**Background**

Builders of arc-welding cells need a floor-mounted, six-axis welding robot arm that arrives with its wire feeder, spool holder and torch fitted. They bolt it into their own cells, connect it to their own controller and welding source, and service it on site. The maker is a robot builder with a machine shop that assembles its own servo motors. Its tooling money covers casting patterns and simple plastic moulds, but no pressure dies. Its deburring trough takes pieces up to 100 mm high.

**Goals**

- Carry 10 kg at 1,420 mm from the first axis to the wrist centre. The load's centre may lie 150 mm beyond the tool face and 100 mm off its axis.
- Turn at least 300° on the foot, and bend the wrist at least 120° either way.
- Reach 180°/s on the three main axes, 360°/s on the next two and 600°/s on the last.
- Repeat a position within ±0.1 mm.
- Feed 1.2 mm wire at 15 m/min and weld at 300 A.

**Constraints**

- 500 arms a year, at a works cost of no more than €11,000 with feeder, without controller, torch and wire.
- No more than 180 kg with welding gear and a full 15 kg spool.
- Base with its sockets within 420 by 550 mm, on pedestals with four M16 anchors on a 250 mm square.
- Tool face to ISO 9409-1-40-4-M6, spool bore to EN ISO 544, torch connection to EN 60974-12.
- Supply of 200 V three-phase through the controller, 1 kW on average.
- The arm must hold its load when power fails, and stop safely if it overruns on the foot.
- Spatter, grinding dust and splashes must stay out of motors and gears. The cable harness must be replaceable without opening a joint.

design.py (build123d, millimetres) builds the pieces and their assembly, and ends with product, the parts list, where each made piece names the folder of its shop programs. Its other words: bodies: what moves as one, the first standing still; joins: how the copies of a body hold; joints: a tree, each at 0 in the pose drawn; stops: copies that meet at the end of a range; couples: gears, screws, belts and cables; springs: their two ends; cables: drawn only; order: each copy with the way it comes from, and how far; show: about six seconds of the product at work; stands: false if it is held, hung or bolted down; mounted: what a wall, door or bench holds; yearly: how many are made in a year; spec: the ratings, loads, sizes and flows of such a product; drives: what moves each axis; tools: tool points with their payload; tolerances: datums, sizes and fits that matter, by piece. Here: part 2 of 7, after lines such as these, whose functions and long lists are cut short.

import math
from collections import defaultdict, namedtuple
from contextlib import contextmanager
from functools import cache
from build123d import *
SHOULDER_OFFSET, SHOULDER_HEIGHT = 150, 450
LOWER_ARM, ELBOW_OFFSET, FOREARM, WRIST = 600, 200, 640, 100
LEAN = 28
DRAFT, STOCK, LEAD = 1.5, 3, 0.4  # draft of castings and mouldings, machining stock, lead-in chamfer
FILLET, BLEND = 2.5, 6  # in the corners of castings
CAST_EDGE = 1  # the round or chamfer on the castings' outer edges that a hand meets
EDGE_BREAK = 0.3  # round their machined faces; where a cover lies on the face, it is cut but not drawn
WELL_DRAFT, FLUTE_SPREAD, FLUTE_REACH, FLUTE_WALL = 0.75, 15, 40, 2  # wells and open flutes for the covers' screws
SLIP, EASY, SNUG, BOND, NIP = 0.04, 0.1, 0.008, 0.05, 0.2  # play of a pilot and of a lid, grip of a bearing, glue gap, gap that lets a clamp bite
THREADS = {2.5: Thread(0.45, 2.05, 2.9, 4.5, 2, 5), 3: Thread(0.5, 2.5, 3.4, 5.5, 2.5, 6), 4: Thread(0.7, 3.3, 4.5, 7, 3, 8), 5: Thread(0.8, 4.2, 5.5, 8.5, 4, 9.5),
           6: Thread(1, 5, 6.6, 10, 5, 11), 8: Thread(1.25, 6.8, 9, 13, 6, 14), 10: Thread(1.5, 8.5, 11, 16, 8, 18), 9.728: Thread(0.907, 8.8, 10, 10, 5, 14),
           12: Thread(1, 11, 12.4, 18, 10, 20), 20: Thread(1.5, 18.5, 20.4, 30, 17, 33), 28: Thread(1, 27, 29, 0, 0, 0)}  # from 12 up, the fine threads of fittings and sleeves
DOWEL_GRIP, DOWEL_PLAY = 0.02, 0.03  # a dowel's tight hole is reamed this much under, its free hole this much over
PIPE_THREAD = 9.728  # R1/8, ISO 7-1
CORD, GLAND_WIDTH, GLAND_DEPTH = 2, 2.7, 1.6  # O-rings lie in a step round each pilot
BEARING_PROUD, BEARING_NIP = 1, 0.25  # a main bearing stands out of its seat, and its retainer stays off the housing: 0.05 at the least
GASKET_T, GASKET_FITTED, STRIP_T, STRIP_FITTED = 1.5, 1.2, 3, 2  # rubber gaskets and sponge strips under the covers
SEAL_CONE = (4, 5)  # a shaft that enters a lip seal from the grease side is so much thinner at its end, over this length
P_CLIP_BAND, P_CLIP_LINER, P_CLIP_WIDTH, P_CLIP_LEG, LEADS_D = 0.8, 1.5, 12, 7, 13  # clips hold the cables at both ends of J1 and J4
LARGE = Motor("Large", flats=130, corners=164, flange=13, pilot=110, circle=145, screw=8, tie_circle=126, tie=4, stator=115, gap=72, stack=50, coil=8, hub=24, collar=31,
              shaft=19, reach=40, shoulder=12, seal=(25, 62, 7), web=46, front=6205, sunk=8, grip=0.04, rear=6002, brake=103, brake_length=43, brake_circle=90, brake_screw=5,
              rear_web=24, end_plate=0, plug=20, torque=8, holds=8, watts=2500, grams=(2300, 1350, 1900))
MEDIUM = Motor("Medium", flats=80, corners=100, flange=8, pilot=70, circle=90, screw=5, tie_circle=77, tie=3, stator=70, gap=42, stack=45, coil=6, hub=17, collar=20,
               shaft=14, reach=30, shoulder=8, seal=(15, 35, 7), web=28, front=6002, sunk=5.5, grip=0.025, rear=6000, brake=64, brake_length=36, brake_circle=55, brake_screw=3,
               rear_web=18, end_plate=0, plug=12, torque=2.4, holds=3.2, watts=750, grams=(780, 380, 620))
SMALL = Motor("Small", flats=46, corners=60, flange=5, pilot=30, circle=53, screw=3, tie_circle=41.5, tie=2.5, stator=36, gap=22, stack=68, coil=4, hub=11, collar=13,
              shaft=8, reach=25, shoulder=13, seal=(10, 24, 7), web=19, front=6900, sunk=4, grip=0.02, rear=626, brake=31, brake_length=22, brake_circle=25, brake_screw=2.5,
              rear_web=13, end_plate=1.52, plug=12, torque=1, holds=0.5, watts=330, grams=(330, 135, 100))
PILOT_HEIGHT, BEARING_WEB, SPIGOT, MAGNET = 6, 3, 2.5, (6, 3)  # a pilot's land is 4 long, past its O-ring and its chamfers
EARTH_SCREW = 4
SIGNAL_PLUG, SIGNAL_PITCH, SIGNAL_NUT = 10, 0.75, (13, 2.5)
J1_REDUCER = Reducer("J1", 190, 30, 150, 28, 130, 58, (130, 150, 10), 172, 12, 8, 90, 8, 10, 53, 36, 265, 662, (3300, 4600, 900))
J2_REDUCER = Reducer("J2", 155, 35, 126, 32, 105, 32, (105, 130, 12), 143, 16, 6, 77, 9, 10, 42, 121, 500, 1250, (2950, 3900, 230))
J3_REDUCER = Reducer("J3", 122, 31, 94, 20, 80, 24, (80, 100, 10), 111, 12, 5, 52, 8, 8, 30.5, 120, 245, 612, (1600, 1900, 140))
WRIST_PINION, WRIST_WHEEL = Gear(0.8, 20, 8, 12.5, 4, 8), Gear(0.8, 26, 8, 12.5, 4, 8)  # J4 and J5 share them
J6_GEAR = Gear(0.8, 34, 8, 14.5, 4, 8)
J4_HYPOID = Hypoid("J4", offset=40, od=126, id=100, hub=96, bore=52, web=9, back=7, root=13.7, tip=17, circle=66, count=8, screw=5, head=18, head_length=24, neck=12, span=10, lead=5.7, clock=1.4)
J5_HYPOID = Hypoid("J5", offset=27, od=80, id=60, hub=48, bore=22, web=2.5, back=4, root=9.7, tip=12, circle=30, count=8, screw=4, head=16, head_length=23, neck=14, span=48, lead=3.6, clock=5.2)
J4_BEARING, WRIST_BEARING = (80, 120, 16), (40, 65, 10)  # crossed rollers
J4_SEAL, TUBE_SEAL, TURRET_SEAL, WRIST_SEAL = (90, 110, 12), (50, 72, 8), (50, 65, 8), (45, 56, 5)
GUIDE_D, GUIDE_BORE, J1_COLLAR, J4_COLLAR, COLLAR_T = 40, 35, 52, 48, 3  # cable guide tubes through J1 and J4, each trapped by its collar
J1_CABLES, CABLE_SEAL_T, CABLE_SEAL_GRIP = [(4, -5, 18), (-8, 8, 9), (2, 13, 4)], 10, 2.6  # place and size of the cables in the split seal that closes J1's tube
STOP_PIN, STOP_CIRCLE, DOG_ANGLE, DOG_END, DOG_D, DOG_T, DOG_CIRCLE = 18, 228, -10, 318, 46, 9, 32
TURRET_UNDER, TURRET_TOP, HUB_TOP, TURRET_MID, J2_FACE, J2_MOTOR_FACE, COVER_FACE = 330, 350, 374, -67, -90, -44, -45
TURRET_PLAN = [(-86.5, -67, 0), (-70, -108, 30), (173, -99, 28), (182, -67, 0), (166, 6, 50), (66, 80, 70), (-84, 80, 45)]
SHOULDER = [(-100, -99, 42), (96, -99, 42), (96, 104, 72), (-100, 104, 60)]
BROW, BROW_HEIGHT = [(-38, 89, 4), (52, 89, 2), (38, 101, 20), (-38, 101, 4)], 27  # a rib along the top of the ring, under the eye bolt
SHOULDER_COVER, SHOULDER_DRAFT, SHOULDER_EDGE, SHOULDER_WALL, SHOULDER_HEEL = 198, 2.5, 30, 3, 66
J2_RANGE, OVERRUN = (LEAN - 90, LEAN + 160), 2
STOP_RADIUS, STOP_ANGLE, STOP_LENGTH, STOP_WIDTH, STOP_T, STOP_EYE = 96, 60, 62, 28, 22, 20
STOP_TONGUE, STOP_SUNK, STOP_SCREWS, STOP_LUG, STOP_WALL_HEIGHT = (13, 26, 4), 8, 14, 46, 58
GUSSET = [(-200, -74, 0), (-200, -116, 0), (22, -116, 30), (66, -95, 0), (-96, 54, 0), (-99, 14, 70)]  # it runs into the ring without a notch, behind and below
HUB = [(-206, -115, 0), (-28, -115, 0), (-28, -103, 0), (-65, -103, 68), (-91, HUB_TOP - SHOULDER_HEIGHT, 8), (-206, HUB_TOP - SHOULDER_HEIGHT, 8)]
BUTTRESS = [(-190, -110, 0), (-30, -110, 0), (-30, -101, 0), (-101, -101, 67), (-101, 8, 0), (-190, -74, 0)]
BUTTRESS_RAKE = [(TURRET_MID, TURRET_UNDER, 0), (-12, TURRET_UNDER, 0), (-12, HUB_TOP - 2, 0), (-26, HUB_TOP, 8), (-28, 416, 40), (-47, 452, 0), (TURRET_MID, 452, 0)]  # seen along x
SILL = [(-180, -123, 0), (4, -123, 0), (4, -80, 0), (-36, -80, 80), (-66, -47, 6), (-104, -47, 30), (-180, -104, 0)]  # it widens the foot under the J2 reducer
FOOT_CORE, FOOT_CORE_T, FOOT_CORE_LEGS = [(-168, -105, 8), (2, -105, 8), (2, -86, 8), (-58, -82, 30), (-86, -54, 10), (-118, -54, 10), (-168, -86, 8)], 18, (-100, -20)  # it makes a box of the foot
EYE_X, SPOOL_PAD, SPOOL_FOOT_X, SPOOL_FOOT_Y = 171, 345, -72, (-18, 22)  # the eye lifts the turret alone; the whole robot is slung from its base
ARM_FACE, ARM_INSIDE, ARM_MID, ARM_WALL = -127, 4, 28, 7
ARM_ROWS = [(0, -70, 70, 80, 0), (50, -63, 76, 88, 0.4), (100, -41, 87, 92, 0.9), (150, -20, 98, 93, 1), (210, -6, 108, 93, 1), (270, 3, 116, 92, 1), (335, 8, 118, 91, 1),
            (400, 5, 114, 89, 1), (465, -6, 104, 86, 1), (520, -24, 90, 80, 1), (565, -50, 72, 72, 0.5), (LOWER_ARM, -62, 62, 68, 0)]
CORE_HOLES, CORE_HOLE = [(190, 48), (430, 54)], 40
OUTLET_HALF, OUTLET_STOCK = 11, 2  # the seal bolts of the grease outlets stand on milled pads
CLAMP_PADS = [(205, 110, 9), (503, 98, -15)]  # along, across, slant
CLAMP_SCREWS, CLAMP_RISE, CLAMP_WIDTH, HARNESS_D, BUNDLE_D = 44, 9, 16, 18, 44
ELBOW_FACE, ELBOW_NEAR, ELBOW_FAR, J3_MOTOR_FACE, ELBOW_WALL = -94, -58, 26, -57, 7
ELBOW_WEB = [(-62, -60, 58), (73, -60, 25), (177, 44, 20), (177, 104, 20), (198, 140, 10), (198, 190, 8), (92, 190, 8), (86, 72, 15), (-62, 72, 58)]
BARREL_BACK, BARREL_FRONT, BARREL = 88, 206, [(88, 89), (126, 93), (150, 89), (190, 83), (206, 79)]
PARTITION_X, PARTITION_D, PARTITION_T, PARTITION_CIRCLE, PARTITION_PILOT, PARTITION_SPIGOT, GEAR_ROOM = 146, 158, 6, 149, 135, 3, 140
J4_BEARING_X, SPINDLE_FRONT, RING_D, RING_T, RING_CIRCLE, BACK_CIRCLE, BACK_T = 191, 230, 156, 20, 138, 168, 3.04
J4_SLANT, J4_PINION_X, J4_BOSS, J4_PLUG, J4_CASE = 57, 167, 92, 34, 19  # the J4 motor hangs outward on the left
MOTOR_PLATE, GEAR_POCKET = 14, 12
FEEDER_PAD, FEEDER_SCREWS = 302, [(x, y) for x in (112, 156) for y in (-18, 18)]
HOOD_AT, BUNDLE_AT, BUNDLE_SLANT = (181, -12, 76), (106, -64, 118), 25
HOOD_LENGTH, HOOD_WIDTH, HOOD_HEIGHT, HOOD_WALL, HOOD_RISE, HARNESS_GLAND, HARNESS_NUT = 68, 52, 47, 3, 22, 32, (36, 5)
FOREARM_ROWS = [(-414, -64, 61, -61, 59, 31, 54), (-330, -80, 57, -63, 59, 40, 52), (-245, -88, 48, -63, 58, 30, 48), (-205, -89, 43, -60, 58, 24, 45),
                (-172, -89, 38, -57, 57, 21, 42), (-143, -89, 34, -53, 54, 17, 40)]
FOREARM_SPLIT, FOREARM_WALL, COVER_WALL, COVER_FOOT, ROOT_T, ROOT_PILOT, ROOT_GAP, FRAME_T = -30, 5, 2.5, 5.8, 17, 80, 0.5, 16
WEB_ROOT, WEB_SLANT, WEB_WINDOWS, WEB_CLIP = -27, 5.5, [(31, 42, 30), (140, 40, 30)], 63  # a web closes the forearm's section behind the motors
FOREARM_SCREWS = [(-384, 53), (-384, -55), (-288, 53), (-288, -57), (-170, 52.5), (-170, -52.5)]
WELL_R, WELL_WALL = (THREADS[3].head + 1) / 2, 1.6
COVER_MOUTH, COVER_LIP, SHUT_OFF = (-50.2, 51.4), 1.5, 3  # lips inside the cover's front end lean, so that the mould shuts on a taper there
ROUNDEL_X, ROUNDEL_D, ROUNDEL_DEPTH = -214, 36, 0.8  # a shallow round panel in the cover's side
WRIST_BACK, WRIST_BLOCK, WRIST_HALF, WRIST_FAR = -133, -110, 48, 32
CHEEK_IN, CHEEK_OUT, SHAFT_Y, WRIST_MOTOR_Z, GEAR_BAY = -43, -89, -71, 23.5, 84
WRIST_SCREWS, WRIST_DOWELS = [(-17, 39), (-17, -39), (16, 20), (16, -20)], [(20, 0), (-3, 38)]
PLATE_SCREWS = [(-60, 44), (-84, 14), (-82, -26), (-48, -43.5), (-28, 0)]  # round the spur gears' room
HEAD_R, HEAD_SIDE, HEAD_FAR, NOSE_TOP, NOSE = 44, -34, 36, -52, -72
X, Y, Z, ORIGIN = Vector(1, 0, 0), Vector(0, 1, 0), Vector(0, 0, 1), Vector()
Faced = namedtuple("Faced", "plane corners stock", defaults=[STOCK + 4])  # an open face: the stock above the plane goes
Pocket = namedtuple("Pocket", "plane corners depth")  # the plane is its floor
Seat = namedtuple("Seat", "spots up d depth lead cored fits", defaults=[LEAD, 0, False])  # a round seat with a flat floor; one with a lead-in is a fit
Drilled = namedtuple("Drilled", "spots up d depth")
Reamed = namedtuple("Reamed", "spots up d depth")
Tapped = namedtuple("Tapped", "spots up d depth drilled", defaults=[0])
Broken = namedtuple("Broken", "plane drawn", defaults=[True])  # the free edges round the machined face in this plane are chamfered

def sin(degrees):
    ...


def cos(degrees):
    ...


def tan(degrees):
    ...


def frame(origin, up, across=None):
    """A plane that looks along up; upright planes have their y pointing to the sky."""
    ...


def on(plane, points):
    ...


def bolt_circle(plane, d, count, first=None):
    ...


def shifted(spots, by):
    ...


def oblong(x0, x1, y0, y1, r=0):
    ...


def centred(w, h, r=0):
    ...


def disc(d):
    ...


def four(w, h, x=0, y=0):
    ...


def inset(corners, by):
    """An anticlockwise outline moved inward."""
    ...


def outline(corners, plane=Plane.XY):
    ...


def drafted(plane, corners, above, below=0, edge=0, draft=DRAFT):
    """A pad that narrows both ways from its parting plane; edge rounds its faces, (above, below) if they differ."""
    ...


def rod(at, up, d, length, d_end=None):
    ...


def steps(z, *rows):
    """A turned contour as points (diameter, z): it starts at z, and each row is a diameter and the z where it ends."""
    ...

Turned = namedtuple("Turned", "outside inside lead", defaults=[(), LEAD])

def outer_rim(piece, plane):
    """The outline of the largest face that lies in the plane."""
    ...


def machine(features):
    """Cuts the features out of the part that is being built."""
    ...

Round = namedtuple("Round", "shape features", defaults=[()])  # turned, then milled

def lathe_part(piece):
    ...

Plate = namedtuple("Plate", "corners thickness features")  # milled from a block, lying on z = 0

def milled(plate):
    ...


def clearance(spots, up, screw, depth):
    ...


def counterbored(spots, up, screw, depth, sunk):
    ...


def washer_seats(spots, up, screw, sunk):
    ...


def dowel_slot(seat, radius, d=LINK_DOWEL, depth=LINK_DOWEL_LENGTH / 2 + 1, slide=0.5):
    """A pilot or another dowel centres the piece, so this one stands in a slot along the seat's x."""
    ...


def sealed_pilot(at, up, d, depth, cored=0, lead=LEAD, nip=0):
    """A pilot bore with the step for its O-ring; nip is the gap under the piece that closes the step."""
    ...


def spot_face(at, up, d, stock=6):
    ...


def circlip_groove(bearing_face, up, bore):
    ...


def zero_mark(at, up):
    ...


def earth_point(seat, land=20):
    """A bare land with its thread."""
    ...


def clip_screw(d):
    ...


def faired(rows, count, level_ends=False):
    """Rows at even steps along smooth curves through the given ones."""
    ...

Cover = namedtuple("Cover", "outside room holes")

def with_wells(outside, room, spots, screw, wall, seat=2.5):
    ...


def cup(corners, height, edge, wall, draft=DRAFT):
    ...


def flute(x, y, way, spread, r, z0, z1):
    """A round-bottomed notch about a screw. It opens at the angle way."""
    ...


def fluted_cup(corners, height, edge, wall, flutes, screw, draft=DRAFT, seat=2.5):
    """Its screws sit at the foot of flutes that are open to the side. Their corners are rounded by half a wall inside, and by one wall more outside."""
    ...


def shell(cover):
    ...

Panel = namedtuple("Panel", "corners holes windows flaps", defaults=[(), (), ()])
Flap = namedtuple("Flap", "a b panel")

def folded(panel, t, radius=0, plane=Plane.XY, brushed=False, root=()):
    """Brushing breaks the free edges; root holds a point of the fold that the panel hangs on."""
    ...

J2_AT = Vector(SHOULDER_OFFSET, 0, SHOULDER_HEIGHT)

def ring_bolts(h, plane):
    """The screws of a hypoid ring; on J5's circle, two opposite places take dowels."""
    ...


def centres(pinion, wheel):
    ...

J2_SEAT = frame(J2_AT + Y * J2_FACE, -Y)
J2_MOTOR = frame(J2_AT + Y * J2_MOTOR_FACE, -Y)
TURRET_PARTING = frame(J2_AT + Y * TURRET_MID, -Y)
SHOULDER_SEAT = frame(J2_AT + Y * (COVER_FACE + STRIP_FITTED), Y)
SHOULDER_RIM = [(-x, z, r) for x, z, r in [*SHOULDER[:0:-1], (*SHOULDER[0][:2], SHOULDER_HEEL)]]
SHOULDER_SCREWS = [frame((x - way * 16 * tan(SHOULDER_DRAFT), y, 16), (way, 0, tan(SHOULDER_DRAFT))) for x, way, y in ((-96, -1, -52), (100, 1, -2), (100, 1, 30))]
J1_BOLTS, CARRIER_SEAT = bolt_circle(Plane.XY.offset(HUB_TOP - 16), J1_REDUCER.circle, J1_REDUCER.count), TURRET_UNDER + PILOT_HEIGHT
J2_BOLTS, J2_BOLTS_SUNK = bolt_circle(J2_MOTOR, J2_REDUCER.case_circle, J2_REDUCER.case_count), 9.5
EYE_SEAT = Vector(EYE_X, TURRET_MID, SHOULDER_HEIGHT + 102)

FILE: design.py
# Each reducer's grease goes in on one side of it and out on the other
J1_OUTLET, = bolt_circle(Plane.XY.offset(HUB_TOP - 4), 104, 1, 135)
J2_INLET = J2_AT + Vector(0, -57, 102)
DOG_AT, = bolt_circle(Plane.XY.offset(TURRET_UNDER), STOP_CIRCLE, 1, DOG_ANGLE)
DOG_SCREWS = bolt_circle(Plane.XY, DOG_CIRCLE, 4)
SEAL_SEAT = CARRIER_SEAT + TURRET_SEAL[2] + 0.3
CENTRE_GEAR_END = CARRIER_SEAT + TURRET_SEAL[2] - 1 + SEAL_CONE[1]
COLLAR_SEAT = CENTRE_GEAR_END + 6
CABLE_SEAL_TOP = COLLAR_SEAT + COLLAR_T + CABLE_SEAL_T
TURRET_EARTH = Plane((-4, 64, HUB_TOP - 4), X, Z)
GUSSET_WAY = (Vector(GUSSET[-1][:2]) - Vector(GUSSET[0])).normalized()
STAY_SEAT = Plane(TURRET_PARTING.location * Plane(Vector(GUSSET[0]) + GUSSET_WAY * 70 - Z.cross(GUSSET_WAY) * 8 * tan(1) + Z * 8, GUSSET_WAY, Z.cross(GUSSET_WAY) + Z * tan(1)).location)
STAY_T, STAY_HALF, STAY_HEIGHT, STAY_SCREWS = 3.04, 9, 58, [(9, 0), (27, 0)]  # it carries the harness over the gusset


def stop_face(end, way, across):
    """A point of the face that the stopper meets past one end of J2's range."""
    angle = 90 + LEAN + STOP_ANGLE - end + way * OVERRUN
    return tuple(Vector(STOP_RADIUS + across, way * STOP_LENGTH / 2).rotate(Axis.Z, angle))[:2]


STOP_WALL = [(*stop_face(J2_RANGE[0], 1, -19), 2), (*stop_face(J2_RANGE[0], 1, 11), 3), (58, -104, 3), (58, -85, 4), (*stop_face(J2_RANGE[1], -1, 10), 3),
             (*stop_face(J2_RANGE[1], -1, -19), 2), (44, -87, 70)]


@cache
def turret_casting():
    with BuildPart() as turret:
        with BuildPart():  # the plate and its hub, on the J1 reducer
            add(drafted(frame((0, TURRET_MID, 0), -Y), oblong(-120, 220, TURRET_UNDER - 5, TURRET_TOP), 60, 160, draft=1))
            add(drafted(TURRET_PARTING, HUB, 20, 160, draft=1))
            extrude(outline(TURRET_PLAN, Plane.XY.offset(TURRET_UNDER - 10)), 70, dir=Z, mode=Mode.INTERSECT)
        add(drafted(TURRET_PARTING, SHOULDER, TURRET_MID - J2_FACE - 1, COVER_FACE - TURRET_MID, edge=(7, 0), draft=1))
        add(rod(J2_SEAT.origin + Y * 2, -Y, J2_REDUCER.od + 1, STOCK + 2, J2_REDUCER.od))
        fillet(turret.edges(Select.NEW), FILLET)
        add(drafted(frame(J2_MOTOR.origin - Y * 2, Y), centred(160, 160, 54), STOCK + 2))
        add([drafted(TURRET_PARTING, GUSSET, 15, 21.5, draft=1), drafted(TURRET_PARTING, SILL, 35, draft=1), drafted(TURRET_PARTING, BROW, BROW_HEIGHT, edge=1, draft=1)])
        with BuildPart():
            add(drafted(TURRET_PARTING, BUTTRESS, 0, 70, draft=1))
            extrude(outline(BUTTRESS_RAKE, Plane.YZ), SHOULDER_OFFSET, both=True, mode=Mode.INTERSECT)
        add(drafted(TURRET_PARTING, STOP_WALL, STOP_WALL_HEIGHT, 6, draft=1))
        fillet(turret.edges(Select.NEW).group_by(Axis.Y, tol_digits=2)[0], FILLET)
        with BuildPart():  # lugs for the cover's screws
            add(drafted(SHOULDER_SEAT.offset(-STRIP_T), inset(SHOULDER_RIM, SHOULDER_WALL - STRIP_FITTED * tan(SHOULDER_DRAFT)), 29, draft=SHOULDER_DRAFT))
            lugs = [drafted(SHOULDER_SEAT.offset(-STRIP_T - 1), oblong(s.origin.X - 17, s.origin.X + 17, s.origin.Y - 9, s.origin.Y + 9, 4), 32) for s in SHOULDER_SCREWS]
            add(Compound(lugs), mode=Mode.INTERSECT)
        add([rod(TURRET_PARTING.origin, way, 102, 30, 105) for way in (Y, -Y)], mode=Mode.SUBTRACT)
        fillet(turret.faces().sort_by(Axis.Y)[0].edges(), CAST_EDGE)  # the stop wall
        fillet([line for line in turret.edges().filter_by(GeomType.BSPLINE) if abs(line.center().Z - TURRET_TOP) < 3 and line.center().X < -60], CAST_EDGE)  # round the plate
    return turret.part


@cache
def turret_room():
    """It opens downward, where its core is carried."""
    with BuildPart() as room:
        add(drafted(TURRET_PARTING, FOOT_CORE, FOOT_CORE_T / 2, FOOT_CORE_T / 2, edge=5))
        add([rod((SHOULDER_OFFSET + x, TURRET_MID, TURRET_UNDER - 5), Z, FOOT_CORE_T - 1, 30) for x in FOOT_CORE_LEGS])
    return room.part


TURRET_FEATURES = [
    Faced(frame(Z * TURRET_UNDER, -Z), oblong(-90, 184, -82, 114), 5),
    Seat([Z * TURRET_UNDER], -Z, J1_REDUCER.carrier, PILOT_HEIGHT),
    *sealed_pilot(Z * CARRIER_SEAT, -Z, TURRET_SEAL[1], SEAL_SEAT - CARRIER_SEAT),
    Seat([Z * SEAL_SEAT], -Z, TURRET_SEAL[0] + 4, CENTRE_GEAR_END + 2 - SEAL_SEAT, 0), Seat([Z * (CENTRE_GEAR_END + 2)], -Z, GUIDE_D, HUB_TOP - CENTRE_GEAR_END - 2, 0),
    Seat([DOG_AT], -Z, DOG_D, DOG_T), Tapped(shifted(DOG_SCREWS, DOG_AT + Z * DOG_T), -Z, 6, 13),
    clearance(bolt_circle(Plane.XY.offset(CARRIER_SEAT), J1_REDUCER.circle, J1_REDUCER.count), -Z, J1_REDUCER.screw, J1_BOLTS[0].Z - CARRIER_SEAT),
    dowel_slot(frame(Z * CARRIER_SEAT, -Z), J1_REDUCER.dowel_at),
    Seat([J2_SEAT.origin - Y * STOCK], -Y, J2_REDUCER.od + 2, STOCK, 0, 100),
    *sealed_pilot(J2_SEAT.origin, -Y, J2_REDUCER.body, J2_REDUCER.body_length + 2, 100),
    Seat([J2_SEAT.origin + Y * (J2_REDUCER.body_length + 2)], -Y, LARGE.pilot, 24, LEAD, 100),
    Pocket(frame(J2_MOTOR.origin, Y), centred(162, 162, 54), STOCK),
    Seat([J2_MOTOR.origin], Y, LARGE.pilot + 2 * GLAND_WIDTH, GLAND_DEPTH, 0, 100),
    washer_seats(J2_BOLTS, Y, J2_REDUCER.case_screw, J2_BOLTS_SUNK), clearance(shifted(J2_BOLTS, Y * -J2_BOLTS_SUNK), Y, J2_REDUCER.case_screw, J2_MOTOR_FACE - J2_FACE - J2_BOLTS_SUNK),
    Tapped(bolt_circle(J2_MOTOR, LARGE.circle, 4), Y, LARGE.screw, 16),
    washer_seats(shifted([p for p in J1_BOLTS if p.Y > -J1_COLLAR / 2], Z * 60), Z, J1_REDUCER.screw, 60),
    washer_seats(shifted([p for p in J1_BOLTS if p.Y < -J1_COLLAR / 2], Z * 90), Z, J1_REDUCER.screw, 90),
    Seat([Z * (HUB_TOP + 21)], Z, J1_COLLAR, HUB_TOP + 21 - COLLAR_SEAT, 0, GUIDE_D, True), circlip_groove(Z * CABLE_SEAL_TOP, Z, J1_COLLAR),
    Pocket(Plane.XY.offset(SPOOL_PAD), oblong(-100, -56, -40, 90, 10), 6),
    spot_face(EYE_SEAT, Z, 24), Tapped([EYE_SEAT], Z, 8, 16),
    spot_face(J2_INLET, Z, 14), Tapped([J2_INLET], Z, PIPE_THREAD, 12, 50),
    spot_face(J1_OUTLET, Z, 18), Tapped([J1_OUTLET], Z, 8, 16, J1_OUTLET.Z - CARRIER_SEAT + 0.5), *earth_point(TURRET_EARTH, 50),
]
TURRET_RIM = Broken(frame(Z * TURRET_UNDER, -Z))
TURRET_HOLES = [
    Tapped([Vector(SPOOL_FOOT_X, y, SPOOL_PAD) for y in SPOOL_FOOT_Y], Z, 8, 20),
    *(Tapped([s.origin - s.z_dir * SHOULDER_WALL], s.z_dir, 4, 9) for s in (Plane(SHOULDER_SEAT.location * s.location) for s in SHOULDER_SCREWS)),
    Tapped(on(STAY_SEAT, STAY_SCREWS), STAY_SEAT.z_dir, 5, 11),
    zero_mark((0, -105.4, TURRET_UNDER + 4), -Y), zero_mark(J2_SEAT.origin + Vector(J2_REDUCER.od / 2 + 7, 1, 0), -Y),
]
HARNESS_STAY = Panel(oblong(0, 34, -STAY_HALF, STAY_HALF), [(x, y, 5.5) for x, y in STAY_SCREWS], flaps=[
    Flap((0, -STAY_HALF), (0, STAY_HALF), Panel([(0, 0, 0), (2 * STAY_HALF, 0, 0), (2 * STAY_HALF, STAY_HEIGHT, 4), (0, STAY_HEIGHT, 4)], [(STAY_HALF, STAY_HEIGHT - 2 * STAY_T - clip_screw(HARNESS_D).X, 5.5)]))])
STAY_CLIP = Plane((-2 * STAY_T, 0, STAY_HEIGHT), -Z, -X)


def make_harness_stay():
    return folded(HARNESS_STAY, STAY_T, STAY_T)


def make_turret():
    with BuildPart() as turret:
        add(turret_casting())
        add(turret_room(), mode=Mode.SUBTRACT)
        machine(TURRET_FEATURES + TURRET_HOLES)
        chamfer(outer_rim(turret.part, TURRET_RIM.plane).edges(), EDGE_BREAK)
    return turret.part


DOG = Round(Turned(steps(DOG_END - TURRET_UNDER, (STOP_PIN, 0), (DOG_D - SLIP, DOG_T)), lead=0.8), counterbored(DOG_SCREWS, -Z, 6, DOG_T, 6))


def make_j1_dog():
    return lathe_part(DOG)


@cache
def shoulder_cover():
    return Cover(*cup(SHOULDER_RIM, SHOULDER_COVER, SHOULDER_EDGE, SHOULDER_WALL, SHOULDER_DRAFT), [])


SHOULDER_ENTRY = frame((100 - 148 * tan(SHOULDER_DRAFT), 10, 148), (1, 0, tan(SHOULDER_DRAFT)))  # for the J2 leads
J2_GROMMET = (32, SHOULDER_WALL, [(4, 5, 9), (-6, 5, 4)])  # hole, panel, place and size of each lead
SHOULDER_HOLES = [*(Drilled([s.origin + s.z_dir], s.z_dir, 4.5, 5) for s in SHOULDER_SCREWS), Drilled([SHOULDER_ENTRY.origin + SHOULDER_ENTRY.z_dir], SHOULDER_ENTRY.z_dir, J2_GROMMET[0], 5)]


def make_shoulder_cover():
    with BuildPart() as cover:
        add(shell(shoulder_cover()))
        machine(SHOULDER_HOLES)
    return cover.part


def make_shoulder_cover_strip():
    """It is drawn as squeezed"""
    return folded(Panel(SHOULDER_RIM, windows=[inset(SHOULDER_RIM, SHOULDER_WALL)]), STRIP_FITTED)


# ================================================================ lower arm: x from J2 to J3, z outward from the joint faces
def arm_flank(x, edge, inward, top, crease, wall):
    """One side of a section, from the inner face round to the outer one: a round shoulder, or a bevel between two creases."""
    def at(across, z):
        return Vector(x, edge + inward * (wall + across), z)

    low, high, bevel = ARM_INSIDE + wall, top - wall, 30 - 0.6 * wall
    a, b, c, soft = at(0, ARM_MID), at(1.2, high - 0.85 * bevel), at(bevel, high), 1 - 0.8 * crease
    rim = [at(9, low), at(0.4, low + 9), a, b + (a - b) * 0.7 * soft, b + (c - b) * 0.47 * soft, c + (b - c) * 0.47 * soft, at(bevel + 17 * soft, high)]
    return [Edge.make_bezier(rim[0], at(0.7, low), rim[1]), Edge.make_line(rim[1], a), Edge.make_line(a, rim[3]), Edge.make_bezier(rim[3], b, rim[4]),
            Edge.make_line(rim[4], rim[5]), Edge.make_bezier(rim[5], c, rim[6])]


def arm_section(row, wall):
    x, front, back, top, crease = row
    a, b = arm_flank(x, front, 1, top, 0, wall), arm_flank(x, back, -1, top, crease, wall)
    return Face(Wire([*a, Edge.make_line(a[-1] @ 1, b[-1] @ 1), *b[::-1], Edge.make_line(b[0] @ 0, a[0] @ 0)]))


@cache
def arm_body(wall):
    with BuildPart() as body:
        loft([arm_section(row, wall) for row in faired(ARM_ROWS, 25, level_ends=True)], clean=False)
        for (x, front, _, top, _), way in ((ARM_ROWS[0], -Z), (ARM_ROWS[-1], Z)):
            flank = arm_flank(x, front, 1, top, 0, wall)
            axis = Wire.make_polygon([flank[-1] @ 1, (x, 0, top - wall), (x, 0, ARM_INSIDE + wall), flank[0] @ 0], close=False)
            revolve(Face(Wire([*flank, *axis.edges()])), Axis(X * x, way), 180, clean=False)
    return body.part


ARM_J2, ARM_J3 = frame(ORIGIN, -Z), frame(X * LOWER_ARM, -Z)
STOP_SEAT = Plane(Vector(cos(STOP_ANGLE), sin(STOP_ANGLE)) * STOP_RADIUS, (sin(STOP_ANGLE), -cos(STOP_ANGLE), 0), Z)
ARM_EARTH = Plane((250, 76, 0), Y, -Z)
PAD_PLANES = [Plane((x, y, ARM_MID), (cos(slant), sin(slant), 0), Z) for x, y, slant in CLAMP_PADS]
CLAMP_SEATS = [Plane(on(p, [(0, -17 * tan(DRAFT), 17)])[0], p.x_dir, p.y_dir + Z * tan(DRAFT)) for p in PAD_PLANES]
OUTLET_PADS = [Plane(Vector(x, 0, ARM_MID) + Vector(cos(a), sin(a)) * r, (sin(a), -cos(a), 0), Z) for x, r, a in ((0, 71, 180), (LOWER_ARM, 63, 60))]
ARM_OUTLETS = [Plane(p.origin - Z * down, p.x_dir, p.y_dir) for p, down in zip(OUTLET_PADS, (16, 8))]  # for the grease of J2 and J3
OUTLET_SEATS = [Faced(seat, oblong(-OUTLET_HALF - 1, OUTLET_HALF + 1, seat.origin.Z - ARM_MID - 5, seat.origin.Z), STOCK + 1) for seat in ARM_OUTLETS]


@cache
def arm_outside():
    with BuildPart() as arm:
        add(arm_body(0), clean=False)
        for at, d in ((ORIGIN, 136), (ARM_J3.origin, 121), (ARM_EARTH.origin, 17)):
            add(rod(at - Z * STOCK, Z, d, ARM_MID + STOCK, d + 1.2), clean=False)
        add(drafted(STOP_SEAT.offset(ARM_MID), oblong(-STOP_LUG / 2, STOP_LUG / 2, -40, 20, 10), 6, ARM_MID + STOCK, edge=(4, 0)), clean=False)
        add([drafted(plane, oblong(-OUTLET_HALF, OUTLET_HALF, -7, OUTLET_STOCK, 3), 4, 25) for plane in OUTLET_PADS], clean=False)
        add([drafted(plane, oblong(-30, 30, -9, 0, 3), 28, 4) for plane in PAD_PLANES], clean=False)
    return arm.part


@cache
def arm_room():
    with BuildPart() as room:
        add(arm_body(ARM_WALL), clean=False)
        add([rod(ORIGIN, Z, 108, 34, 100), rod(ARM_J3.origin, Z, 132, 31, 126), rod(STOP_SEAT.origin, Z, 52, 40, 36), rod(ARM_EARTH.origin, Z, 24, 17, 18)], mode=Mode.SUBTRACT, clean=False)
        add(rod(ARM_OUTLETS[0].origin, X, 22, 26), mode=Mode.SUBTRACT, clean=False)
        add(drafted(STOP_SEAT, oblong(-16, 16, -55, 0, 4), 30), mode=Mode.SUBTRACT, clean=False)  # a rib from the stopper's lug to the hub
        add([rod((x, y, -20), Z, CORE_HOLE - 6, 36, CORE_HOLE - 4) for x, y in CORE_HOLES], clean=False)
    return room.part


ARM_FEATURES = [
    Faced(ARM_J2, oblong(-70, 80, -112, 70), STOCK), Faced(ARM_J3, centred(124, 124), STOCK),
    Seat([ARM_J2.origin], -Z, J2_REDUCER.carrier, PILOT_HEIGHT), Seat([Z * PILOT_HEIGHT], -Z, J2_REDUCER.bore, 12, 0),
    Tapped(bolt_circle(Plane.XY.offset(PILOT_HEIGHT), J2_REDUCER.circle, J2_REDUCER.count, 0), -Z, J2_REDUCER.screw, 19),
    *sealed_pilot(ARM_J3.origin, -Z, J3_REDUCER.body, J3_REDUCER.body_length + 3),
    Tapped(bolt_circle(ARM_J3, J3_REDUCER.case_circle, J3_REDUCER.case_count), -Z, J3_REDUCER.case_screw, 12),
    dowel_slot(frame(Z * PILOT_HEIGHT, -Z, bolt_circle(Plane.XY, 2, J2_REDUCER.count)[0]), J2_REDUCER.dowel_at), *earth_point(ARM_EARTH),
    Pocket(frame(STOP_SEAT.origin + Z * (STOP_SUNK + 0.5), -Z, STOP_SEAT.x_dir), centred(*STOP_TONGUE), STOP_SUNK + 0.5),
    Tapped(bolt_circle(STOP_SEAT.offset(STOP_SUNK + 0.5), STOP_SCREWS, 2), -Z, 6, 15),
    Seat([Vector(x, y, ARM_INSIDE - 1) for x, y in CORE_HOLES], -Z, CORE_HOLE, ARM_WALL + 2, 0, CORE_HOLE - 6, True),
]
ARM_HOLES = [
    *(Tapped(bolt_circle(seat, CLAMP_SCREWS, 2, 0), seat.z_dir, 5, 12) for seat in CLAMP_SEATS),
    *(Tapped([seat.origin], seat.z_dir, 8, 12, deep) for seat, deep in zip(ARM_OUTLETS, (57, 17))),
    zero_mark((0, -68.1, 2.5), -Y), zero_mark((LOWER_ARM + 60.6, 0, 2.5), X),
]


def make_lower_arm():
    with BuildPart() as arm:
        add(arm_outside(), clean=False)
        add(arm_room(), mode=Mode.SUBTRACT, clean=False)
        machine(ARM_FEATURES + OUTLET_SEATS + ARM_HOLES)
    return arm.part


# ================================================================ elbow housing
def along_j4(x, way=X):
    return frame((x, 0, ELBOW_OFFSET), way)


J3_SEAT, J3_MOTOR, J3_COVER_SEAT = frame(Y * ELBOW_FACE, -Y), frame(Y * J3_MOTOR_FACE, -Y), frame(Y * (ELBOW_FAR + 2), Y)
J3_POCKET, J3_BOLTS_SUNK, J3_COVER_PLAN = centred(86, 86, 14), 17.5, [(-66, -59, 30), (61, -59, 58), (61, 64, 58), (-66, 64, 30)]
J3_COVER_SCREWS = [(54, 0), (0, 56), (-59, 0), (0, -53)]
SLOPE = Plane(Vector(125, -16, -8) + Vector(1, 0, -1).normalized() * 2, (1, 0, 1), (1, 0, -1))  # seat of the cable cover
SLOPE_SCREWS, SLOPE_PLAN, SLOPE_WINDOW = four(106, 60), centred(118, 72, 11), centred(84, 44, 10)
HOOD_SEAT, HOOD_PLAN, HOOD_WINDOW, HOOD_SCREWS = frame(HOOD_AT, X), centred(HOOD_LENGTH, HOOD_WIDTH, 6), oblong(-22, 22, -12, 12, 8), four(40, 36, 5)
HOOD_ENTRY = Plane((HOOD_RISE * tan(DRAFT) - HOOD_LENGTH / 2, 0, HOOD_RISE), Y, (-1, 0, tan(DRAFT)))
J4_WAY = Vector(0, sin(J4_SLANT), -cos(J4_SLANT))
J4_DRIVE = Plane(Vector(J4_PINION_X, 0, ELBOW_OFFSET) + X.cross(J4_WAY) * J4_HYPOID.offset + J4_WAY * J4_BOSS, X.cross(J4_WAY), J4_WAY)  # about the hypoid pinion
J4_CASE_PLAN, J4_SCREWS, J4_DOWELS = oblong(-52, 24, -31, 31, 10), four(62, 48, -14), [(-14, 25), (-20, -25)]
SIDE_PADS = [[(10, 62, 4), (84, 62, 4), (84, 76, 4), (10, 76, 4)], [(86, 58, 7), (98, 46, 7), (124, 74, 7), (112, 86, 7)], [(52, -2, 8), (73, -2, 8), (73, 40, 8), (52, 40, 8)]]
SIDE_THREADS = [(49, 69), (97, 58), (112, 74), (66, 22)]  # for the user's brackets
BARREL_PADS = [Vector(101, -93, ELBOW_OFFSET + side * 19) for side in (-1, 1)]  # for a cable clamp
J3_INLET, ELBOW_EARTH = frame((-59, -81, 0), -X), Plane((140, ELBOW_FAR + 2, 70), X, Y)
J4_PORTS = [frame((170, 71, ELBOW_OFFSET + 41), Y), frame((180, 0, ELBOW_OFFSET + 82), Z)]

@cache
def elbow_outside():
    with BuildPart() as elbow:
        with BuildSketch(Plane.XY.offset(ELBOW_OFFSET)):
            with BuildLine():
                Polyline(BARREL[1], (BARREL_BACK - STOCK, BARREL[0][1]), (BARREL_BACK - STOCK, 0), (BARREL_FRONT + STOCK, 0), (BARREL_FRONT + STOCK, BARREL[-1][1]))
                Spline(*BARREL[1:-1], (BARREL_FRONT + STOCK, BARREL[-1][1]))
            make_face()
        revolve(axis=Axis(Z * ELBOW_OFFSET, X))
        add(drafted(Plane.XZ, ELBOW_WEB, -ELBOW_NEAR, ELBOW_FAR, edge=(6, 0), draft=1))
        fillet(elbow.edges(Select.NEW), FILLET)
        add(rod(Y * (ELBOW_FACE - STOCK), Y, J3_REDUCER.od, -ELBOW_FACE + STOCK, J3_REDUCER.od + 4))
        add(rod(ORIGIN, Y, J3_REDUCER.od + 4, ELBOW_FAR, J3_REDUCER.od + 3))
        fillet(elbow.edges(Select.NEW), BLEND)
        add([drafted(Plane.XZ, pad, 6 - ELBOW_NEAR, 4, draft=1) for pad in SIDE_PADS])
        add(rod(BUNDLE_AT, Y, 22, 12, 24))
        fillet(elbow.edges(Select.NEW), FILLET)
        add(drafted(Plane.XZ, oblong(100, 168, ELBOW_OFFSET + 70, FEEDER_PAD + STOCK, 4), 28, 28))
        fillet(elbow.edges(Select.NEW), BLEND)
        extrude(outline(HOOD_PLAN, HOOD_SEAT.offset(STOCK)), 12, dir=-X)
        fillet(elbow.edges(Select.NEW), FILLET)
        extrude(outline(centred(122, 76, 10), SLOPE.offset(STOCK)), 11 + STOCK, dir=-SLOPE.z_dir)
        extrude(outline(J4_CASE_PLAN, J4_DRIVE.offset(STOCK)), 52, dir=-J4_WAY)
        fillet(elbow.edges(Select.NEW), FILLET)
        with BuildPart(mode=Mode.SUBTRACT):  # a chamfer round the far side of web and hub
            start, run = Plane.XZ.offset(1.5 * CAST_EDGE - ELBOW_FAR), 2 * CAST_EDGE
            add(drafted(start, centred(400, 190), 0, run, draft=-45))
            add([drafted(start, ELBOW_WEB, 0, run, draft=45), rod(start.origin, Y, J3_REDUCER.od + 4, run, J3_REDUCER.od + 4 - 2 * run)], mode=Mode.SUBTRACT)
        add([drafted(frame(at + Y * 12, -Y), centred(14, 26, 3), 12, edge=1, draft=4) for at in BARREL_PADS])
        add([rod(ELBOW_EARTH.origin + Y * STOCK, -Y, 17, 7, 19), drafted(J3_COVER_SEAT.offset(-STOCK), inset(J3_COVER_PLAN, -0.2), 2 * STOCK)])
    return elbow.part


@cache
def elbow_room():
    with BuildPart() as room:
        with BuildSketch(Plane.XY.offset(ELBOW_OFFSET)):
            bores = steps(BARREL_BACK - STOCK, (PARTITION_D - 2 * STOCK, PARTITION_X - STOCK), (PARTITION_PILOT - 2 * STOCK, PARTITION_X + 4), (GEAR_ROOM, J4_BEARING_X - 4), (102, BARREL_FRONT + STOCK))
            Polygon((bores[-1][1], 0), *[(x, d / 2) for d, x in bores[::-1]], (bores[0][1], 0), align=None)
        revolve(axis=Axis(Z * ELBOW_OFFSET, X))
        hollow = [(30, -38, 5), (76, -38, 12), (166, 52, 12), (166, 100, 10), (134, 106, 6), (134, 150, 5), (99, 150, 5), (94, 52, 20), (62, 38, 10), (30, 38, 5)]
        add(drafted(Plane.XZ, hollow, -ELBOW_NEAR - ELBOW_WALL - 3, ELBOW_FAR - ELBOW_WALL - 5, edge=3, draft=1))
        add(drafted(J3_COVER_SEAT.offset(STOCK), inset(J3_POCKET, 2), 0, J3_COVER_SEAT.origin.Y - J3_MOTOR_FACE, draft=1))
        extrude(outline(SLOPE_WINDOW, SLOPE.offset(STOCK)), 23 + STOCK, dir=-SLOPE.z_dir)
    return room.part


ELBOW_FEATURES = [
    Faced(J3_SEAT, centred(124, 124), STOCK),
    Seat([J3_SEAT.origin], -Y, J3_REDUCER.carrier, PILOT_HEIGHT),
    Seat([J3_SEAT.origin + Y * PILOT_HEIGHT], -Y, 30, 27, 0),
    clearance(bolt_circle(J3_SEAT.offset(-PILOT_HEIGHT), J3_REDUCER.circle, J3_REDUCER.count), -Y, J3_REDUCER.screw, 15),
    dowel_slot(J3_SEAT.offset(-PILOT_HEIGHT), J3_REDUCER.dowel_at),
    Tapped([Vector(x, ELBOW_NEAR - 6, z) for x, z in SIDE_THREADS], -Y, 6, 10), Tapped([Vector(BUNDLE_AT)], -Y, 8, 11, 13), Tapped(BARREL_PADS, -Y, 5, 9),
    Faced(J3_COVER_SEAT, centred(134, 130), STOCK), Pocket(frame(J3_MOTOR.origin, Y), J3_POCKET, J3_COVER_SEAT.origin.Y - J3_MOTOR_FACE),
    *sealed_pilot(J3_MOTOR.origin, Y, MEDIUM.pilot, PILOT_HEIGHT + 1, lead=0),
    washer_seats(bolt_circle(J3_MOTOR.offset(PILOT_HEIGHT + 1), J3_REDUCER.circle, J3_REDUCER.count), Y, J3_REDUCER.screw, J3_BOLTS_SUNK - PILOT_HEIGHT - 1),
    Faced(along_j4(BARREL_FRONT), centred(162, 162), STOCK),
    *sealed_pilot(along_j4(BARREL_FRONT).origin, X, J4_BEARING[1], BARREL_FRONT - J4_BEARING_X, 102, nip=BEARING_NIP),
    Seat([along_j4(J4_BEARING_X).origin], X, 108, 5, 0, 102),
    Tapped(bolt_circle(along_j4(BARREL_FRONT), RING_CIRCLE, 8), X, 5, 12),
    Pocket(HOOD_SEAT, inset(HOOD_PLAN, -4), STOCK), Pocket(HOOD_SEAT.offset(-17), HOOD_WINDOW, 17), Tapped(on(HOOD_SEAT, HOOD_SCREWS), X, 4, 9),
    Seat([along_j4(BARREL_BACK - STOCK).origin], -X, 180, STOCK, 0, 150),
    Seat([along_j4(BARREL_BACK).origin], -X, PARTITION_D, PARTITION_X - BARREL_BACK, LEAD, PARTITION_PILOT - 2 * STOCK),
    *sealed_pilot(along_j4(PARTITION_X).origin, -X, PARTITION_PILOT, 5, PARTITION_PILOT - 2 * STOCK, lead=0),
    Tapped(bolt_circle(along_j4(BARREL_BACK, -X), BACK_CIRCLE, 4, 0), -X, 4, 12),
    Faced(Plane.XY.offset(FEEDER_PAD), oblong(98, 170, -30, 30), STOCK),
    Tapped(on(Plane.XY.offset(FEEDER_PAD), FEEDER_SCREWS), Z, 6, 13),
    spot_face(J4_PORTS[0].origin, Y, 17, 11), Tapped([J4_PORTS[0].origin], Y, 6, 10, 18),
    spot_face(J4_PORTS[1].origin, Z, 17), Tapped([J4_PORTS[1].origin], Z, 6, 10, 14),
    spot_face(J3_INLET.origin, -X, 17), Tapped([J3_INLET.origin], -X, 6, 12, 46),
    *earth_point(ELBOW_EARTH),
]
ELBOW_RIMS = [Broken(J3_SEAT), Broken(along_j4(BARREL_FRONT)), *(Broken(seat, drawn=False) for seat in (J3_COVER_SEAT, HOOD_SEAT, Plane.XY.offset(FEEDER_PAD)))]
ELBOW_DRIVE = [Faced(J4_DRIVE, inset(J4_CASE_PLAN, -1), STOCK), *sealed_pilot(J4_DRIVE.origin, J4_WAY, J4_PLUG, 54), Tapped(on(J4_DRIVE, J4_SCREWS), J4_WAY, 5, 9.5)]
ELBOW_SLOPE = [Faced(SLOPE, centred(124, 78), STOCK)]
ELBOW_HOLES = [
    Tapped(bolt_circle(J3_MOTOR, MEDIUM.circle, 4), Y, MEDIUM.screw, 10),
    Tapped(on(J3_COVER_SEAT, J3_COVER_SCREWS), Y, 4, 9), Tapped(on(SLOPE, SLOPE_SCREWS), SLOPE.z_dir, 4, 9),
    Tapped(bolt_circle(along_j4(PARTITION_X, -X), PARTITION_CIRCLE, 4), -X, 4, 8),
    zero_mark((0, ELBOW_FACE + 3, J3_REDUCER.od / 2 + 0.2), Z),
]


def make_elbow_housing():
    with BuildPart() as elbow:
        add(elbow_outside())
        add(elbow_room(), mode=Mode.SUBTRACT)
        machine(ELBOW_FEATURES + ELBOW_DRIVE + ELBOW_SLOPE + ELBOW_HOLES)
        chamfer([line for rim in ELBOW_RIMS if rim.drawn for line in outer_rim(elbow.part, rim.plane).edges()], EDGE_BREAK)
    return elbow.part


@cache
def j3_cover():
    return fluted_cup(J3_COVER_PLAN, 76, 16, COVER_WALL, [(*spot, 90 * k, FLUTE_SPREAD) for k, spot in enumerate(J3_COVER_SCREWS)], 4)


def make_j3_motor_cover():
    return shell(j3_cover())


J4_PLATE_PLAN, J4_COVER_SCREWS = oblong(-56, 38, -32, 32, 14), [(-52, 0), (24, 28), (24, -28)]
J4_ENTRY, SLOPE_ENTRY, ENTRY_D = Vector(12, 0, 164), Vector(17, 0, 11), 25  # for the J4 leads and the elbow's earth wire
J4_GROMMET, SLOPE_GROMMET = (ENTRY_D, 2, [(0, 4, 5), (0, -4, 4)]), (ENTRY_D, 2, [(0, -4, 5), (0, 4, 4), (6, 0, 4)])
TOOL_SOCKET = Vector(36, 17, SLOPE_ENTRY.Z)  # for the shock sensor's lead


def with_entry(cover, at, d):
    return cover._replace(holes=[*cover.holes, rod(at, -Z, d, 2)])


@cache
def j4_cover():
    flutes = [(*spot, *opening) for spot, opening in zip(J4_COVER_SCREWS, ((180, FLUTE_SPREAD), (55, 55), (-55, 55)))]  # one in the end, two in the corners
    return with_entry(fluted_cup(J4_PLATE_PLAN, J4_ENTRY.Z, 10, 2, flutes, 4, draft=1), J4_ENTRY, ENTRY_D)


def make_j4_motor_cover():
    return shell(j4_cover())


@cache
def cable_cover():
    cover = with_wells(*cup(SLOPE_PLAN, SLOPE_ENTRY.Z, 5, 2, 6), SLOPE_SCREWS, 4, 1.8)
    return with_entry(with_entry(cover, SLOPE_ENTRY, ENTRY_D), TOOL_SOCKET, SIGNAL_PLUG + NIP)


def make_elbow_cable_cover():
    return shell(cable_cover())


HOOD_HOLES = [Drilled([HOOD_ENTRY.offset(1).origin], HOOD_ENTRY.z_dir, HARNESS_GLAND + 0.5, HOOD_WALL + 2)]


@cache
def harness_hood():
    return with_wells(*cup(HOOD_PLAN, HOOD_HEIGHT, 4, HOOD_WALL), HOOD_SCREWS, 4, 2)


def make_harness_hood():
    with BuildPart() as hood:
        add(shell(harness_hood()))
        machine(HOOD_HOLES)
    return hood.part


BACK_SCREWS = bolt_circle(Plane.XY, BACK_CIRCLE, 4, 0)
BACK_PANEL = Panel(disc(2 * BARREL[0][1]), [(p.X, p.Y, THREADS[4].clearance) for p in BACK_SCREWS])


def make_elbow_back_cover():
    return folded(BACK_PANEL, BACK_T)


# ================================================================ forearm
ROOT_X, PLATE_X = SPINDLE_FRONT - FOREARM, WRIST_BACK - MOTOR_PLATE
FOREARM_SEAT = frame(Y * FOREARM_SPLIT, -Y)
WEB = frame((ROOT_X + ROOT_T, WEB_ROOT, 0), (sin(WEB_SLANT), -cos(WEB_SLANT), 0))
FOREARM_CLIP = Plane(WEB.location * Pos(WEB_CLIP, 0) * Rot(0, 0, 90))
FOREARM_EARTH, WRIST_EARTH = Plane(WEB.location * Pos(WEB_CLIP + 19, -40) * Rot(0, 0, 90)), (-18, -8)


def forearm_corners(row):
    _, near, far, bottom, top, r_near, r_far = row
    a, b = (FOREARM_SPLIT - near) * tan(DRAFT), (far - FOREARM_SPLIT) * tan(DRAFT)
    return [(FOREARM_SPLIT, bottom, 0), (far, bottom + b, r_far), (far, top - b, r_far), (FOREARM_SPLIT, top, 0), (near, top - a, r_near), (near, bottom + a, r_near)]


@cache
def forearm_body(wall):
    with BuildPart() as body:
        loft([outline(inset(forearm_corners(row), wall), Plane.YZ.offset(row[0])) for row in faired(FOREARM_ROWS, 12)], clean=False)
    return body.part


def between(x0, x1, near, far, draft=1):
    """A length of the forearm, with draft on its ends."""
    return drafted(FOREARM_SEAT, oblong(x0, x1, -90, 90), near, far, draft=draft)


@cache
def forearm_outside():
    with BuildPart() as forearm:
        add(forearm_body(0), clean=False)
        add(between(ROOT_X - 3.5, PLATE_X + 3.5, 70, 100), mode=Mode.INTERSECT, clean=False)
        side = [(ROOT_X + ROOT_T + 1, -100, 0), (0, -100, 0), (0, FOREARM_SPLIT - STOCK, 0), (ROOT_X + ROOT_T + 2.3, FOREARM_SPLIT - STOCK, 0)]
        extrude(outline(side), 80, both=True, mode=Mode.SUBTRACT, clean=False)  # the side that the cover closes
    return forearm.part


@cache
def forearm_room():
    with BuildPart() as room:
        add(forearm_body(FOREARM_WALL), clean=False)
        add(between(ROOT_X + ROOT_T + STOCK, PLATE_X - FRAME_T, STOCK + 1, 100), mode=Mode.INTERSECT, clean=False)
        for x, z in FOREARM_SCREWS:  # bosses; those at the ends run into the end walls
            boss = oblong(x - (16 if x < ROOT_X + 30 else 7), x + (16 if x > PLATE_X - 30 else 7), *sorted((z - math.copysign(6, z), 1.4 * z)), 5)
            add(drafted(FOREARM_SEAT.offset(-60), boss, 66), mode=Mode.SUBTRACT, clean=False)
        with BuildSketch(WEB) as web:
            Rectangle(2 * (PLATE_X - ROOT_X), 140)
            for along, length, width in WEB_WINDOWS:  # for the leads, and to carry the core
                with Locations((along, 0)):
                    SlotOverall(length, width, mode=Mode.SUBTRACT)
        extrude(web.sketch, -FOREARM_WALL, mode=Mode.SUBTRACT, clean=False)
        add([rod(at - WEB.z_dir, -WEB.z_dir, 16, 8, 13) for at in (*on(FOREARM_CLIP, [clip_screw(LEADS_D)]), FOREARM_EARTH.origin)], mode=Mode.SUBTRACT, clean=False)
        window = [(-35, -49, 0), (-27, -48, 0), (-27, -33, 3), (-10, -32, 8), (-10, 32, 8), (-27, 33, 3), (-27, 48, 0), (-35, 49, 0)]
        extrude(outline(window, Plane.YZ.offset(PLATE_X + 6)), FRAME_T + 8, dir=-X, clean=False)  # the motors' plugs pass here
    return room.part


RIM_SEAT, RIM_ENDS = FOREARM_SEAT.offset(1), (ROOT_X + ROOT_T, PLATE_X)
COVER_SEAT, COVER_ENDS = RIM_SEAT.offset(STRIP_FITTED), (RIM_ENDS[0] + 1.7, RIM_ENDS[1] - 1.5)  # with their draft, the ends leave the strip its fitted thickness
FRONT_DOWELS = on(Plane.YZ.offset(PLATE_X), WRIST_DOWELS)
FOREARM_FEATURES = [
    Faced(frame(X * ROOT_X, -X), centred(132, 126), 4),
    *sealed_pilot(X * ROOT_X, -X, ROOT_PILOT, PILOT_HEIGHT, nip=ROOT_GAP), Seat([X * (ROOT_X + PILOT_HEIGHT)], -X, GUIDE_BORE, ROOT_T - 1),
    Tapped(ring_bolts(J4_HYPOID, frame(X * (ROOT_X + PILOT_HEIGHT), X)), -X, J4_HYPOID.screw, 11.5, 15),
    dowel_slot(frame(X * (ROOT_X + PILOT_HEIGHT), -X, Y), J4_HYPOID.circle / 2, 5, 7),
    Faced(frame(X * PLATE_X, X), oblong(-34, 38, -56, 57), 4),
    Tapped(on(Plane.YZ.offset(PLATE_X), WRIST_SCREWS), X, 5, 12), Reamed(FRONT_DOWELS[:1], X, 5 + DOWEL_PLAY, 8),
    dowel_slot(frame(FRONT_DOWELS[0], X, FRONT_DOWELS[1] - FRONT_DOWELS[0]), math.dist(*WRIST_DOWELS), 5, 8),
]
FOREARM_RIM = [Faced(RIM_SEAT, oblong(RIM_ENDS[0] + 28, RIM_ENDS[1] + 4, -66, 62), STOCK - 1), Pocket(RIM_SEAT, oblong(RIM_ENDS[0], RIM_ENDS[0] + 29, -76, 72, 10), 40)]
FOREARM_HOLES = [Tapped(on(RIM_SEAT, FOREARM_SCREWS), -Y, 3, 7), Tapped(on(FOREARM_CLIP, [clip_screw(LEADS_D)]), WEB.z_dir, 5, 11), Tapped([FOREARM_EARTH.origin], WEB.z_dir, EARTH_SCREW, 11),
                 zero_mark((ROOT_X + 4, 0, 58.3), Z)]


def make_forearm():
    with BuildPart() as forearm:
        add(forearm_outside(), clean=False)
        add(forearm_room(), mode=Mode.SUBTRACT, clean=False)
        machine(FOREARM_FEATURES + FOREARM_RIM + FOREARM_HOLES)
    return forearm.part


def forearm_shell(bounds, floor=0):
    flat = COVER_SEAT.location.inverse()
    with BuildPart() as skin:
        add(flat * forearm_body(0), clean=False)
        add(bounds, mode=Mode.INTERSECT, clean=False)
    with BuildPart() as room:
        add(flat * forearm_body(COVER_WALL), clean=False)
        split(bisect_by=Plane.XY.offset(floor))
    return skin.part, room.part


def cover_length():
    return drafted(Plane.XY, oblong(*COVER_ENDS, -90, 90), 70, draft=0.75)


def cover_feet(d):
    return [rod((x, y, 0), -Z, d, STRIP_FITTED, d - 0.2) for x, y in FOREARM_SCREWS]


def cover_mouth():
    """The room that the lips at the front end leave."""
    (low, high), lip = COVER_MOUTH, COVER_ENDS[1] - COVER_LIP
    plan = [(ROOT_X, -90), (lip, -90), (lip, low), (WRIST_BACK, low), (WRIST_BACK, high), (lip, high), (lip, 90), (ROOT_X, 90)]
    return drafted(Plane.XY, [(x, y, 0) for x, y in plan], 70, draft=SHUT_OFF)


@cache
def forearm_cover():
    """It stands on a foot at each screw, which sets the squeeze of its strip. The two front wells are open to the side."""
    cover = with_wells(*forearm_shell(cover_length()), FOREARM_SCREWS[:4], 3, WELL_WALL)

    def flutes(r, z):
        return [flute(x, y, math.copysign(90, y), FLUTE_SPREAD / 3, r, z, 60) for x, y in FOREARM_SCREWS[4:]]

    with BuildPart() as room:
        add(cover.room, clean=False)
        add(cover_mouth(), mode=Mode.INTERSECT, clean=False)
        add(flutes(WELL_R + WELL_WALL, 0), mode=Mode.SUBTRACT, clean=False)
    with BuildPart() as skin:
        add([cover.outside, *cover_feet(COVER_FOOT)], clean=False)
        add(flutes(WELL_R, 2.5), mode=Mode.SUBTRACT, clean=False)
        add(rod((ROUNDEL_X, 0, COVER_SEAT.origin.Y - FOREARM_ROWS[-1][1] - ROUNDEL_DEPTH), Z, ROUNDEL_D, 2, ROUNDEL_D + 1), mode=Mode.SUBTRACT, clean=False)
    return Cover(skin.part, room.part, [rod((x, y, -STRIP_FITTED), Z, THREADS[3].clearance, STRIP_FITTED + 2.5) for x, y in FOREARM_SCREWS])


def make_forearm_cover():
    return shell(forearm_cover())


def make_forearm_cover_strip():
    """It runs along both rims and over both ends, and passes round the feet. It is drawn as squeezed"""
    skin, room = forearm_shell(extrude(outline(oblong(*RIM_ENDS, -90, 90), Plane.XY.offset(-STRIP_FITTED)), 70, dir=Z), -STRIP_FITTED)
    with BuildPart() as strip:
        add(skin, clean=False)
        add([room - cover_feet(COVER_FOOT + 4), cover_length()], mode=Mode.SUBTRACT, clean=False)
        add(cover_feet(COVER_FOOT), mode=Mode.SUBTRACT, clean=False)
    return strip.part


def across_from(shaft_z, motor_z, distance):
    return SHAFT_Y + math.sqrt(distance ** 2 - (shaft_z - motor_z) ** 2), motor_z


J5_SHAFT, J6_SHAFT = (SHAFT_Y, J5_HYPOID.offset), (SHAFT_Y, 0)
J5_MOTOR_AT = across_from(J5_HYPOID.offset, WRIST_MOTOR_Z, centres(WRIST_PINION, WRIST_WHEEL))
J6_MOTOR_AT = across_from(0, -WRIST_MOTOR_Z, centres(J6_GEAR, J6_GEAR))


def small_motor_seat(plane):
    return [*sealed_pilot(plane.origin, plane.z_dir, SMALL.pilot, MOTOR_PLATE + 0.5), Tapped(bolt_circle(plane, SMALL.circle, 4), plane.z_dir, SMALL.screw, 6.5)]


WRIST_PLATE = Plate(inset(forearm_corners(FOREARM_ROWS[-1]), 0.5), MOTOR_PLATE, [
    *small_motor_seat(frame(Vector(*J5_MOTOR_AT), -Z)), *small_motor_seat(frame(Vector(*J6_MOTOR_AT), -Z)),
    clearance(on(Plane.XY, WRIST_SCREWS), -Z, 5, MOTOR_PLATE), Reamed(on(Plane.XY, WRIST_DOWELS), -Z, 5 + DOWEL_PLAY, MOTOR_PLATE + 0.5),
    Seat(on(Plane.XY.offset(MOTOR_PLATE), [J5_SHAFT, J6_SHAFT]), Z, 15, 4, 0), *counterbored(on(Plane.XY, PLATE_SCREWS), -Z, 3, MOTOR_PLATE, 5),
    clearance([Vector(WRIST_EARTH)], -Z, EARTH_SCREW, MOTOR_PLATE),
])


def make_wrist_motor_plate():
    return milled(WRIST_PLATE)


# ================================================================ wrist housing and head
CHEEK_PARTING = frame(Y * -66, -Y)
J5_SEAT, CHEEK_SEAT, NOSE_SEAT = frame(Y * CHEEK_IN, Y), frame(Y * CHEEK_OUT, -Y), frame(Z * NOSE, -Z)
WRIST_SEAT = Plane.YZ.offset(WRIST_BACK)
REAR_BEARINGS = WRIST_BACK + GEAR_POCKET + 3
J5_PORTS = [frame((8, -72, way * 47), Z * way) for way in (1, -1)]
